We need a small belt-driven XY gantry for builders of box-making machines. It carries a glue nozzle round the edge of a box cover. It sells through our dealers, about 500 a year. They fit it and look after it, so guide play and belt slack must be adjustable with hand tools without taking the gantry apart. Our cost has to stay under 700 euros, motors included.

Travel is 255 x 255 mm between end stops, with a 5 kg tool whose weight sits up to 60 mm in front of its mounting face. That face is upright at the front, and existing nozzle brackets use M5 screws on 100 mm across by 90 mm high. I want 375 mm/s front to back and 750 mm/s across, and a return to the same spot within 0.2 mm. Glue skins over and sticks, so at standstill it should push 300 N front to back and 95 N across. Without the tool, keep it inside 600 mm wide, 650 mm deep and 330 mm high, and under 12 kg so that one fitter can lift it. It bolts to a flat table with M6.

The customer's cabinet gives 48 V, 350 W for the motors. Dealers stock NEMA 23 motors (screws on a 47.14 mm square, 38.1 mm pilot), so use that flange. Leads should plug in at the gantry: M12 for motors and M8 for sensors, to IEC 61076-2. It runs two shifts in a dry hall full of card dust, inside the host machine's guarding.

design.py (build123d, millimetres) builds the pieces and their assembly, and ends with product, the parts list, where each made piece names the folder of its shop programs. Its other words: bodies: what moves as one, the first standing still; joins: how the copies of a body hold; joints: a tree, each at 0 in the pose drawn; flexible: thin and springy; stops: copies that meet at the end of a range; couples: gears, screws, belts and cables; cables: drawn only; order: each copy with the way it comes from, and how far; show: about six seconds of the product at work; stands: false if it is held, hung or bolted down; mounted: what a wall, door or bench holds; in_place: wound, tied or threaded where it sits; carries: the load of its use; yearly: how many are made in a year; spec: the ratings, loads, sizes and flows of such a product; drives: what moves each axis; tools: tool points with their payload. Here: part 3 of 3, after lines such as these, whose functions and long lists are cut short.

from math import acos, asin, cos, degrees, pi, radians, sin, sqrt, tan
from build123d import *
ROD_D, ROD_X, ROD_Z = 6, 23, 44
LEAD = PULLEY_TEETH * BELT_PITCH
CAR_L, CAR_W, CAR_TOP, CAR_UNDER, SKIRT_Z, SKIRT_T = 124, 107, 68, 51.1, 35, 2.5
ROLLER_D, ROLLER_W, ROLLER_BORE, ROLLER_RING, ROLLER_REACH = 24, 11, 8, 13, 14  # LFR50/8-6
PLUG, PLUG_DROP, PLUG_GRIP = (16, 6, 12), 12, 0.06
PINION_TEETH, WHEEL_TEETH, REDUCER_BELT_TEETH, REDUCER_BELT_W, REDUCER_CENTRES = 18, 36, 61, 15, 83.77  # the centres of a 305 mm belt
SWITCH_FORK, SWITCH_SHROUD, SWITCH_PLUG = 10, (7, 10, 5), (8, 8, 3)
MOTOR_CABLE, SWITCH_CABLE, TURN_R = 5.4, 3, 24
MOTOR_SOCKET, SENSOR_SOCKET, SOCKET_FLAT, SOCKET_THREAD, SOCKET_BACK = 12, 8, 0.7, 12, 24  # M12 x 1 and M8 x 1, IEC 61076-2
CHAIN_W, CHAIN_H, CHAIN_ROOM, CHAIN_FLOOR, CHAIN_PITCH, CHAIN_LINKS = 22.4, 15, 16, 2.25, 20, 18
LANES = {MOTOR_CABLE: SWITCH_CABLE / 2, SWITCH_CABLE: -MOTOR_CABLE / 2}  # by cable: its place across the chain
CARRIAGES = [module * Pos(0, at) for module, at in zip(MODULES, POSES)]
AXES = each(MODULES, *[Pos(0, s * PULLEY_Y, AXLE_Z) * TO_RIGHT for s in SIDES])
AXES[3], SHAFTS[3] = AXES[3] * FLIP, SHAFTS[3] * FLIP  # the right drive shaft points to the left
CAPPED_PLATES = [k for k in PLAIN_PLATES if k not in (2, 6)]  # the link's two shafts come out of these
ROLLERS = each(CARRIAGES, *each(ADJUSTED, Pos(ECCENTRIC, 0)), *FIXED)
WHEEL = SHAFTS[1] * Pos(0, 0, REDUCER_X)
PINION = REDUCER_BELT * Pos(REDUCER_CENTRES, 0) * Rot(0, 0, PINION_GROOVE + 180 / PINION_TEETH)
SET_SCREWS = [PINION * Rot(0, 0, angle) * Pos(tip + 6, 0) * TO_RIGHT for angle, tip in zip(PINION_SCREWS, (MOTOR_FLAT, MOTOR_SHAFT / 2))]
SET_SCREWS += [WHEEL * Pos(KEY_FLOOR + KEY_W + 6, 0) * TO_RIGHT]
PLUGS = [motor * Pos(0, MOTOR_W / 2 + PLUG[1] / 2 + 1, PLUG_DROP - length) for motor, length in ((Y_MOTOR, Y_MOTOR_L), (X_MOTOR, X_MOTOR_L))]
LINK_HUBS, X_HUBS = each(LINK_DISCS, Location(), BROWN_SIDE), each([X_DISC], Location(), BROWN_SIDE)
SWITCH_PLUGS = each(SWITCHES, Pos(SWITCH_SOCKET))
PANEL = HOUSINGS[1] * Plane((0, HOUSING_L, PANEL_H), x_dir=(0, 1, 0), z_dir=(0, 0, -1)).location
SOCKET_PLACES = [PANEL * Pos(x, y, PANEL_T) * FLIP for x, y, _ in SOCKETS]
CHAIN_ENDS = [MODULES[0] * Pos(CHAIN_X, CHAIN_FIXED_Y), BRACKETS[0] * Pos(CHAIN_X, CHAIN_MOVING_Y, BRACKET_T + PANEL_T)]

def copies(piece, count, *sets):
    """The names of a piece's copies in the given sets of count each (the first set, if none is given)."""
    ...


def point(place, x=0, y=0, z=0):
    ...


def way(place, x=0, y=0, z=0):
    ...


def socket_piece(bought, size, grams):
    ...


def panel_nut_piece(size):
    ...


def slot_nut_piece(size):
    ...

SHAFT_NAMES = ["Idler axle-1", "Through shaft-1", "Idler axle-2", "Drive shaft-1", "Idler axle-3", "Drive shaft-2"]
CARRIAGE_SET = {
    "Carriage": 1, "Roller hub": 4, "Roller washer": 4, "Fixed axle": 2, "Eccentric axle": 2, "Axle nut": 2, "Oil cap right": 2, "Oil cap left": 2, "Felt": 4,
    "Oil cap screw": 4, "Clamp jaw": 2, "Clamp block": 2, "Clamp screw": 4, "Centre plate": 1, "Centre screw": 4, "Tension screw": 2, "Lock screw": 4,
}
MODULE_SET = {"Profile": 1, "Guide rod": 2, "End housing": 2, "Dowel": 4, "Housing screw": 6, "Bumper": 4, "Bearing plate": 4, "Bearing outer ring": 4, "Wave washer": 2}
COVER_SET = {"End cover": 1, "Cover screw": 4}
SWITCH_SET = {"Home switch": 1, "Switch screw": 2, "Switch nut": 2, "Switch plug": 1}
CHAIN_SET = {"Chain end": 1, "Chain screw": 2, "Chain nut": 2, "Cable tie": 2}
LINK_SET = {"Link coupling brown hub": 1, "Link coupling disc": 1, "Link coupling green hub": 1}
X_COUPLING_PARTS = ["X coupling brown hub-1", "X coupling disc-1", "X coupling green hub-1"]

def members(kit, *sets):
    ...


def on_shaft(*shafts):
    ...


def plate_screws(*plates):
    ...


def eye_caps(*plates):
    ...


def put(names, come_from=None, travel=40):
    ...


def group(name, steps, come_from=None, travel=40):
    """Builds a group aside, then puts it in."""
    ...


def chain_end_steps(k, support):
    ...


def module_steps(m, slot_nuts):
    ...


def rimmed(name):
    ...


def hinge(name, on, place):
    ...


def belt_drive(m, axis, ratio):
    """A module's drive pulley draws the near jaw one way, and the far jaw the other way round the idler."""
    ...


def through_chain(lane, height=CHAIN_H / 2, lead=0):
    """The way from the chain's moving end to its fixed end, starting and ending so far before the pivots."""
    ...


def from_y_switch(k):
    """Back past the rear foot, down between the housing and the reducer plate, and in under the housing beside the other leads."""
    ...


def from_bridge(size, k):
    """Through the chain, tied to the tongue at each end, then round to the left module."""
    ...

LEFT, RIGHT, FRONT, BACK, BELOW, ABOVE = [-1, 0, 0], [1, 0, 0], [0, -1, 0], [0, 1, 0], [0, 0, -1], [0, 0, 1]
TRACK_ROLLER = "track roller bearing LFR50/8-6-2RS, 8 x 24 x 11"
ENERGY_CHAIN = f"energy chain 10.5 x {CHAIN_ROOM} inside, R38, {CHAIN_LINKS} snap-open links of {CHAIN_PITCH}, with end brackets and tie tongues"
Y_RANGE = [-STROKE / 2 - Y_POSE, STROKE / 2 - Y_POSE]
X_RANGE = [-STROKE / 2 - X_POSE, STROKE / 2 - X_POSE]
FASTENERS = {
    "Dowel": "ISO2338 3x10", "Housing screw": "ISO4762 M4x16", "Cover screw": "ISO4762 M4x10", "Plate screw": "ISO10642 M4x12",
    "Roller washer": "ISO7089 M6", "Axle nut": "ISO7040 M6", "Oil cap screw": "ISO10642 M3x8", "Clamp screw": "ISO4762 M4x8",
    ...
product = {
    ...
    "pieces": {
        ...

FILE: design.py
        "Roller": {"bought": TRACK_ROLLER, "material": "bearing steel 100Cr6", "finish": "steel", "grams": 18},
        "Roller hub": {"bought": TRACK_ROLLER, "material": "bearing steel 100Cr6", "finish": "steel", "grams": 7},
        "Wheel key": {"bought": "parallel key DIN 6885 A 4 x 4 x 14", "material": "steel C45", "finish": "steel"},
        "Motor plug": {"bought": "keyed latching plug, 4 poles at 3.96 mm, 7 A", "material": "PA6", "finish": "white plastic", "grams": 2},
        "Home switch": {"bought": "slotted photoelectric sensor, 5 mm gap, NPN, 24 V 15 mA, with plug socket", "material": "PBT-GF30", "finish": "black plastic", "grams": 3},
        "Switch plug": {"bought": "keyed plug, 3 poles at 2 mm, 2 A", "material": "PA6", "finish": "black plastic", "grams": 1},
        "Motor socket": socket_piece("panel connector M12 T-coded, 4 pins, 63 V 12 A, rear mounting, moulded on its lead", MOTOR_SOCKET, 14),
        "Sensor socket": socket_piece("panel connector M8 A-coded, 3 pins, 50 V 3 A, rear mounting, moulded on its lead", SENSOR_SOCKET, 6),
        "Socket nut": panel_nut_piece(MOTOR_SOCKET),
        "Sensor nut": panel_nut_piece(SENSOR_SOCKET),
        "Chain end": {"bought": ENERGY_CHAIN, "material": "PA6-GF30", "finish": "black plastic", "grams": 28},
        "Cable tie": {"bought": "cable tie 2.5 x 100", "material": "PA6", "finish": "black plastic", "flexible": True},
        "Foot nut": slot_nut_piece(4),
        "Beam nut": slot_nut_piece(5),
        "Tray nut": slot_nut_piece(5),
        "Switch nut": slot_nut_piece(3),
        **{name: {"bought": size, "finish": "stainless steel"} for name, size in FASTENERS.items()},
    },
    "bodies": {
        "frame": ["Profile-1", "Profile-2"],
        "bridge": [
            *members(CARRIAGE_SET, 0, 1), *members(MODULE_SET, 2), *members(COVER_SET, 3, 4), *plate_screws(8, 9, 11), *eye_caps(8, 9, 11), "X belt-1",
            *members({"Beam bracket": 2, "Bracket screw": 8, "Beam screw": 8, "Beam nut": 8, "Motor mount": 1, "Mount screw": 4, "X motor": 1, "X motor screw": 4, "Flag": 1, "Flag screw": 2}),
            *members({"Centring sleeve": 4, "Chain arm": 1, "Arm screw": 2}), *members(SWITCH_SET, 1), *members(CHAIN_SET, 1), "Motor plug-2",
        ],
        "tool carriage": [*members(CARRIAGE_SET, 2), "Flag-2", *copies("Flag screw", 2, 1)],
        "y shaft": [
            *on_shaft(1, 3), "Link shaft-1", *members(LINK_SET, 0, 1), *copies("Link coupling screw", 4),
            "Reducer wheel-1", *copies("Reducer wheel rim", 2), "Wheel key-1", "Set screw-3",
        ],
        "y rotor": ["Y rotor-1", "Motor pulley-1", *copies("Motor pulley rim", 2), *copies("Set screw", 2)],
        "left idler": on_shaft(0),
        "right idler": on_shaft(2),
        "x shaft": [*on_shaft(5), *X_COUPLING_PARTS, *copies("X coupling screw", 2), "X rotor-1"],
        "x idler": on_shaft(4),
        **{f"roller {k + 1}": [f"Roller-{k + 1}"] for k in range(len(ROLLERS))},
    },
    "joins": [
        *[[f"Guide rod-{k + 1}", f"Profile-{k // 2 + 1}", "crimp"] for k in range(6)],
        *[[f"Dowel-{k + 1}", f"Profile-{k // 4 + 1}", "press"] for k in range(12)],
        *[[f"Bumper-{k + 1}", f"End housing-{k // 2 + 1}", "press"] for k in range(12)],
        *[[*eye_caps(k), f"Bearing plate-{k + 1}", "press"] for k in CAPPED_PLATES],
        *[[f"Pulley-{k + 1}", shaft, "press"] for k, shaft in enumerate(SHAFT_NAMES)],
        *[[f"Bearing inner ring-{k + 1}", SHAFT_NAMES[k // 2], "press"] for k in range(12)],
        *[[f"Felt-{k + 1}", f"Oil cap {('right', 'left')[k % 2]}-{k // 2 + 1}", "press"] for k in range(12)],
        *[[f"{name}-1", copy, "stake"] for name in ("Motor pulley", "Reducer wheel") for copy in copies(f"{name} rim", 2)],
        *[[hub, "Link shaft-1", "clamp"] for hub in copies("Link coupling green hub", 2)],
        ["Link coupling brown hub-1", "Through shaft-1", "clamp"],
        ["Link coupling brown hub-2", "Drive shaft-1", "clamp"],
        ["X coupling brown hub-1", "Drive shaft-2", "clamp"],
        ["X coupling green hub-1", "X rotor-1", "clamp"],
        # The plugs are pushed in by hand and held by their own latches
        ["Motor plug-1", "Y motor-1", "press"],
        ["Motor plug-2", "X motor-1", "press"],
        *[[f"Switch plug-{n}", f"Home switch-{n}", "press"] for n in (1, 2)],
        *[[tie, f"Chain end-{k + 1}", "tie"] for k in range(2) for tie in copies("Cable tie", 2, k)],
    ],
    "joints": [
        {"name": "y", "type": "slide", "on": "frame", "moves": "bridge", "at": point(CARRIAGES[0], z=ROD_Z), "axis": BACK, "range": Y_RANGE},
        {"name": "x", "type": "slide", "on": "bridge", "moves": "tool carriage", "at": point(CARRIAGES[2], z=ROD_Z), "axis": RIGHT, "range": X_RANGE},
        hinge("y shaft", "frame", AXES[1]),
        hinge("y rotor", "frame", PINION),
        hinge("left idler", "frame", AXES[0]),
        hinge("right idler", "frame", AXES[2]),
        hinge("x shaft", "bridge", AXES[5]),
        hinge("x idler", "bridge", AXES[4]),
        *[hinge(f"roller {k + 1}", "bridge" if k < 8 else "tool carriage", at * Pos(0, 0, ROLLER_W / 2)) for k, at in enumerate(ROLLERS)],
    ],
    # Each stop names one of the bumpers that meet together, four on Y and two on X
    "stops": [
        {"joint": "y", "at": Y_RANGE[0], "between": ["Centre plate-1", "Bumper-1"]},
        {"joint": "y", "at": Y_RANGE[1], "between": ["Centre plate-1", "Bumper-3"]},
        {"joint": "x", "at": X_RANGE[0], "between": ["Centre plate-3", "Bumper-11"]},
        {"joint": "x", "at": X_RANGE[1], "between": ["Centre plate-3", "Bumper-9"]},
    ],
    "couples": [
        *belt_drive(0, "y", -360 / LEAD),
        *belt_drive(1, "y", -360 / LEAD),
        *belt_drive(2, "x", 360 / LEAD),
        {"follows": "y rotor", "drive": "y shaft", "ratio": WHEEL_TEETH / PINION_TEETH, "between": ["Motor pulley-1", "Reducer wheel-1"], "belt": "Reducer belt-1"},
        {"follows": "left idler", "drive": "y shaft", "ratio": 1, "between": ["Pulley-1", "Pulley-2"], "belt": "Y belt-1"},
        {"follows": "right idler", "drive": "y shaft", "ratio": 1, "between": ["Pulley-3", "Pulley-4"], "belt": "Y belt-2"},
        {"follows": "x idler", "drive": "x shaft", "ratio": 1, "between": ["Pulley-5", "Pulley-6"], "belt": "X belt-1"},
        *[{"follows": f"roller {k + 1}", "drive": "y" if k < 8 else "x", "between": [f"Roller-{k + 1}", f"Guide rod-{k // 2 + 1}"], "friction": True} for k in range(len(ROLLERS))],
    ],
    # A 75 mm lead gives 84 N a N m. Y: 1.1 N m running and 2.0 holding, 2:1, 90%. X: 0.75 and 1.2 N m, 1:1, 95%.
    # The controller homes each axis slowly onto its switch, 10 mm before the bumpers, and keeps the same margin at the far end.
    "drives": [
        {"joint": "y", "by": ["Y motor-1", "Y rotor-1"], "rated": 165, "peak": 300, "speed": 375, "brake": False},
        {"joint": "x", "by": ["X motor-1", "X rotor-1"], "rated": 60, "peak": 95, "speed": 750, "brake": False},
    ],
    "tools": [{"on": "Carriage-3", "at": point(CARRIAGES[2], z=CAR_TOP), "payload_kg": 5}],

    # The cabinet holds both supplies, both drivers and the contactor by which the stop button cuts the 48 V rail.
    # 48 V, 7.3 A: Y driver, 4.2 A a phase > Motor socket-1 > 4 x 0.5 mm2 > Motor plug-1 > Y motor.
    #              X driver, 4.2 A a phase > Motor socket-2 > 4 x 0.5 mm2, high-flex, in the energy chain > Motor plug-2 > X motor.
    # 24 V, 0.5 A: Y home input > Sensor socket-1 > 3 x 0.14 mm2 > Switch plug-1 > Home switch-1.
    #              X home input > Sensor socket-2 > 3 x 0.14 mm2, high-flex, in the energy chain > Switch plug-2 > Home switch-2.
    # Each lead is made up aside with both its plugs, and comes out whole. The tool's hose hangs from the machine that it serves.
    # No mains reaches the gantry. Its belts and shafts lie open, so it runs inside the guarding of that machine.
    "cables": [
        {"d": CHAIN_H, "finish": "black plastic", "through": through_chain(0)},
        {"d": MOTOR_CABLE, "finish": "black rubber", "through": [
            ["frame", point(PLUGS[0], z=PLUG[2]), LEFT],
            ["frame", point(PANEL, 14, -42, -20), BELOW],
            ["frame", point(PANEL, 22, -38, 32), BELOW],
            ["frame", point(PANEL, 41, -26, 52), [0.6, 1, 0]],
            ["frame", point(SOCKET_PLACES[0], z=-SOCKET_BACK), ABOVE],
        ]},
        {"d": MOTOR_CABLE, "finish": "black rubber", "through": [
            ["bridge", point(PLUGS[1], z=PLUG[2]), BELOW],
            ["bridge", point(PLUGS[1], 0, 8, 90), BELOW],
            ["bridge", point(CHAIN_ENDS[1], LANES[MOTOR_CABLE], -66, 35), BELOW],
            *from_bridge(MOTOR_CABLE, 1),
        ]},
        {"d": SWITCH_CABLE, "finish": "black rubber", "through": [
            ["frame", point(SWITCH_PLUGS[0], SWITCH_PLUG[0]), BACK],
            *from_y_switch(2),
        ]},
        {"d": SWITCH_CABLE, "finish": "black rubber", "through": [
            ["bridge", point(SWITCH_PLUGS[1], SWITCH_PLUG[0]), LEFT],
            ["bridge", point(SWITCH_PLUGS[1], 45, 0, 7), LEFT],
            ["bridge", point(CHAIN_ENDS[1], LANES[SWITCH_CABLE] - 3, -76, 14), [0, 1, -0.4]],
            *from_bridge(SWITCH_CABLE, 3),
        ]},
    ],
    "order": [
        *group("left module", module_steps(0, copies("Foot nut", 8) + copies("Switch nut", 2) + copies("Tray nut", 2))),
        put(members(LINK_SET, 0), RIGHT),
        put("Link shaft-1", RIGHT),
        put(members(LINK_SET, 1), RIGHT),
        *group("right module", module_steps(1, copies("Foot nut", 8, 1)), RIGHT),
        put(copies("Centring sleeve", 4), ABOVE),
        put(copies("Beam bracket", 2), ABOVE),
        put(copies("Bracket screw", 8), ABOVE),
        *group("beam", module_steps(2, copies("Beam nut", 8) + copies("Switch nut", 2, 1)), FRONT),
        put(copies("Beam screw", 8), BACK),
        *[put(f"Link coupling screw-{k + 1}", way(hub, y=1), 25) for k, hub in enumerate(LINK_HUBS)],
        put("Reducer plate-1", LEFT),
        put(copies("Reducer screw", 4), LEFT),
        put(["Y motor-1", "Y rotor-1"], RIGHT),
        put(copies("Y motor nut", 4), LEFT),
        put(copies("Y motor screw", 4), RIGHT, 90),
        put("Wheel key-1", way(WHEEL, x=1), 10),
        *group("reducer wheel", rimmed("Reducer wheel"), LEFT),
        *group("motor pulley", rimmed("Motor pulley"), LEFT),
        *[put(f"Set screw-{k + 1}", way(at, z=1), 25 if k == 2 else 15) for k, at in enumerate(SET_SCREWS)],
        {"put": ["Reducer belt-1"], "in_place": "wound"},  # slipped over the rims with the motor dropped, which is then drawn up and locked
        put("Guard-1", LEFT),
        put(copies("Guard screw", 2, 0), BACK, 15),
        put(copies("Guard screw", 2, 1), FRONT, 15),
        put("Motor mount-1", ABOVE),
        put(copies("Mount screw", 4), ABOVE, 75),
        put(X_COUPLING_PARTS, ABOVE, 60),
        put(["X motor-1", "X rotor-1"], ABOVE),
        put(copies("X motor screw", 4), ABOVE, 70),
        *[put(f"X coupling screw-{k + 1}", way(hub, y=1)) for k, hub in enumerate(X_HUBS)],
        *group("chain arm", chain_end_steps(1, "Chain arm-1"), ABOVE),
        put(copies("Arm screw", 2), ABOVE),
        put("Socket plate-1", BACK),
        put(copies("Panel screw", 4), BACK),
        put([*copies("Motor socket", 2), *copies("Sensor socket", 2)], BELOW, 15),
        put([*copies("Socket nut", 2), *copies("Sensor nut", 2)], ABOVE, 15),
        put("Motor plug-1", LEFT, 12),
        put("Motor plug-2", BELOW, 12),
        put("Switch plug-1", BACK, 8),
        put("Switch plug-2", LEFT, 8),
        {"put": copies("Cable tie", 4), "in_place": "tied"},
    ],
    "show": [
        {"move": {"x": -120, "y": -95}, "seconds": 0.8},
        {"move": {"x": 110}, "seconds": 0.9},
        {"move": {"y": 135}, "seconds": 1.1},
        {"move": {"x": -120}, "seconds": 0.9},
        {"move": {"y": -95}, "seconds": 1.1},
        {"move": {"x": 0, "y": 135}, "seconds": 1.1},
        {"move": {"y": 0}, "seconds": 0.7},
    ],
    "stands": False,
    "mounted": copies("Foot", 8),
    "carries": [{"on": ["Carriage-3"], "newtons": 50}],
    "spec": {
        "grams": 10000, "volts": 48, "watts": 350, "mates": [["Motor mount-1", "NEMA 23"]],
        "loads": [{"joint": "y", "newtons": 300}, {"joint": "x", "newtons": 95}],
    },
}
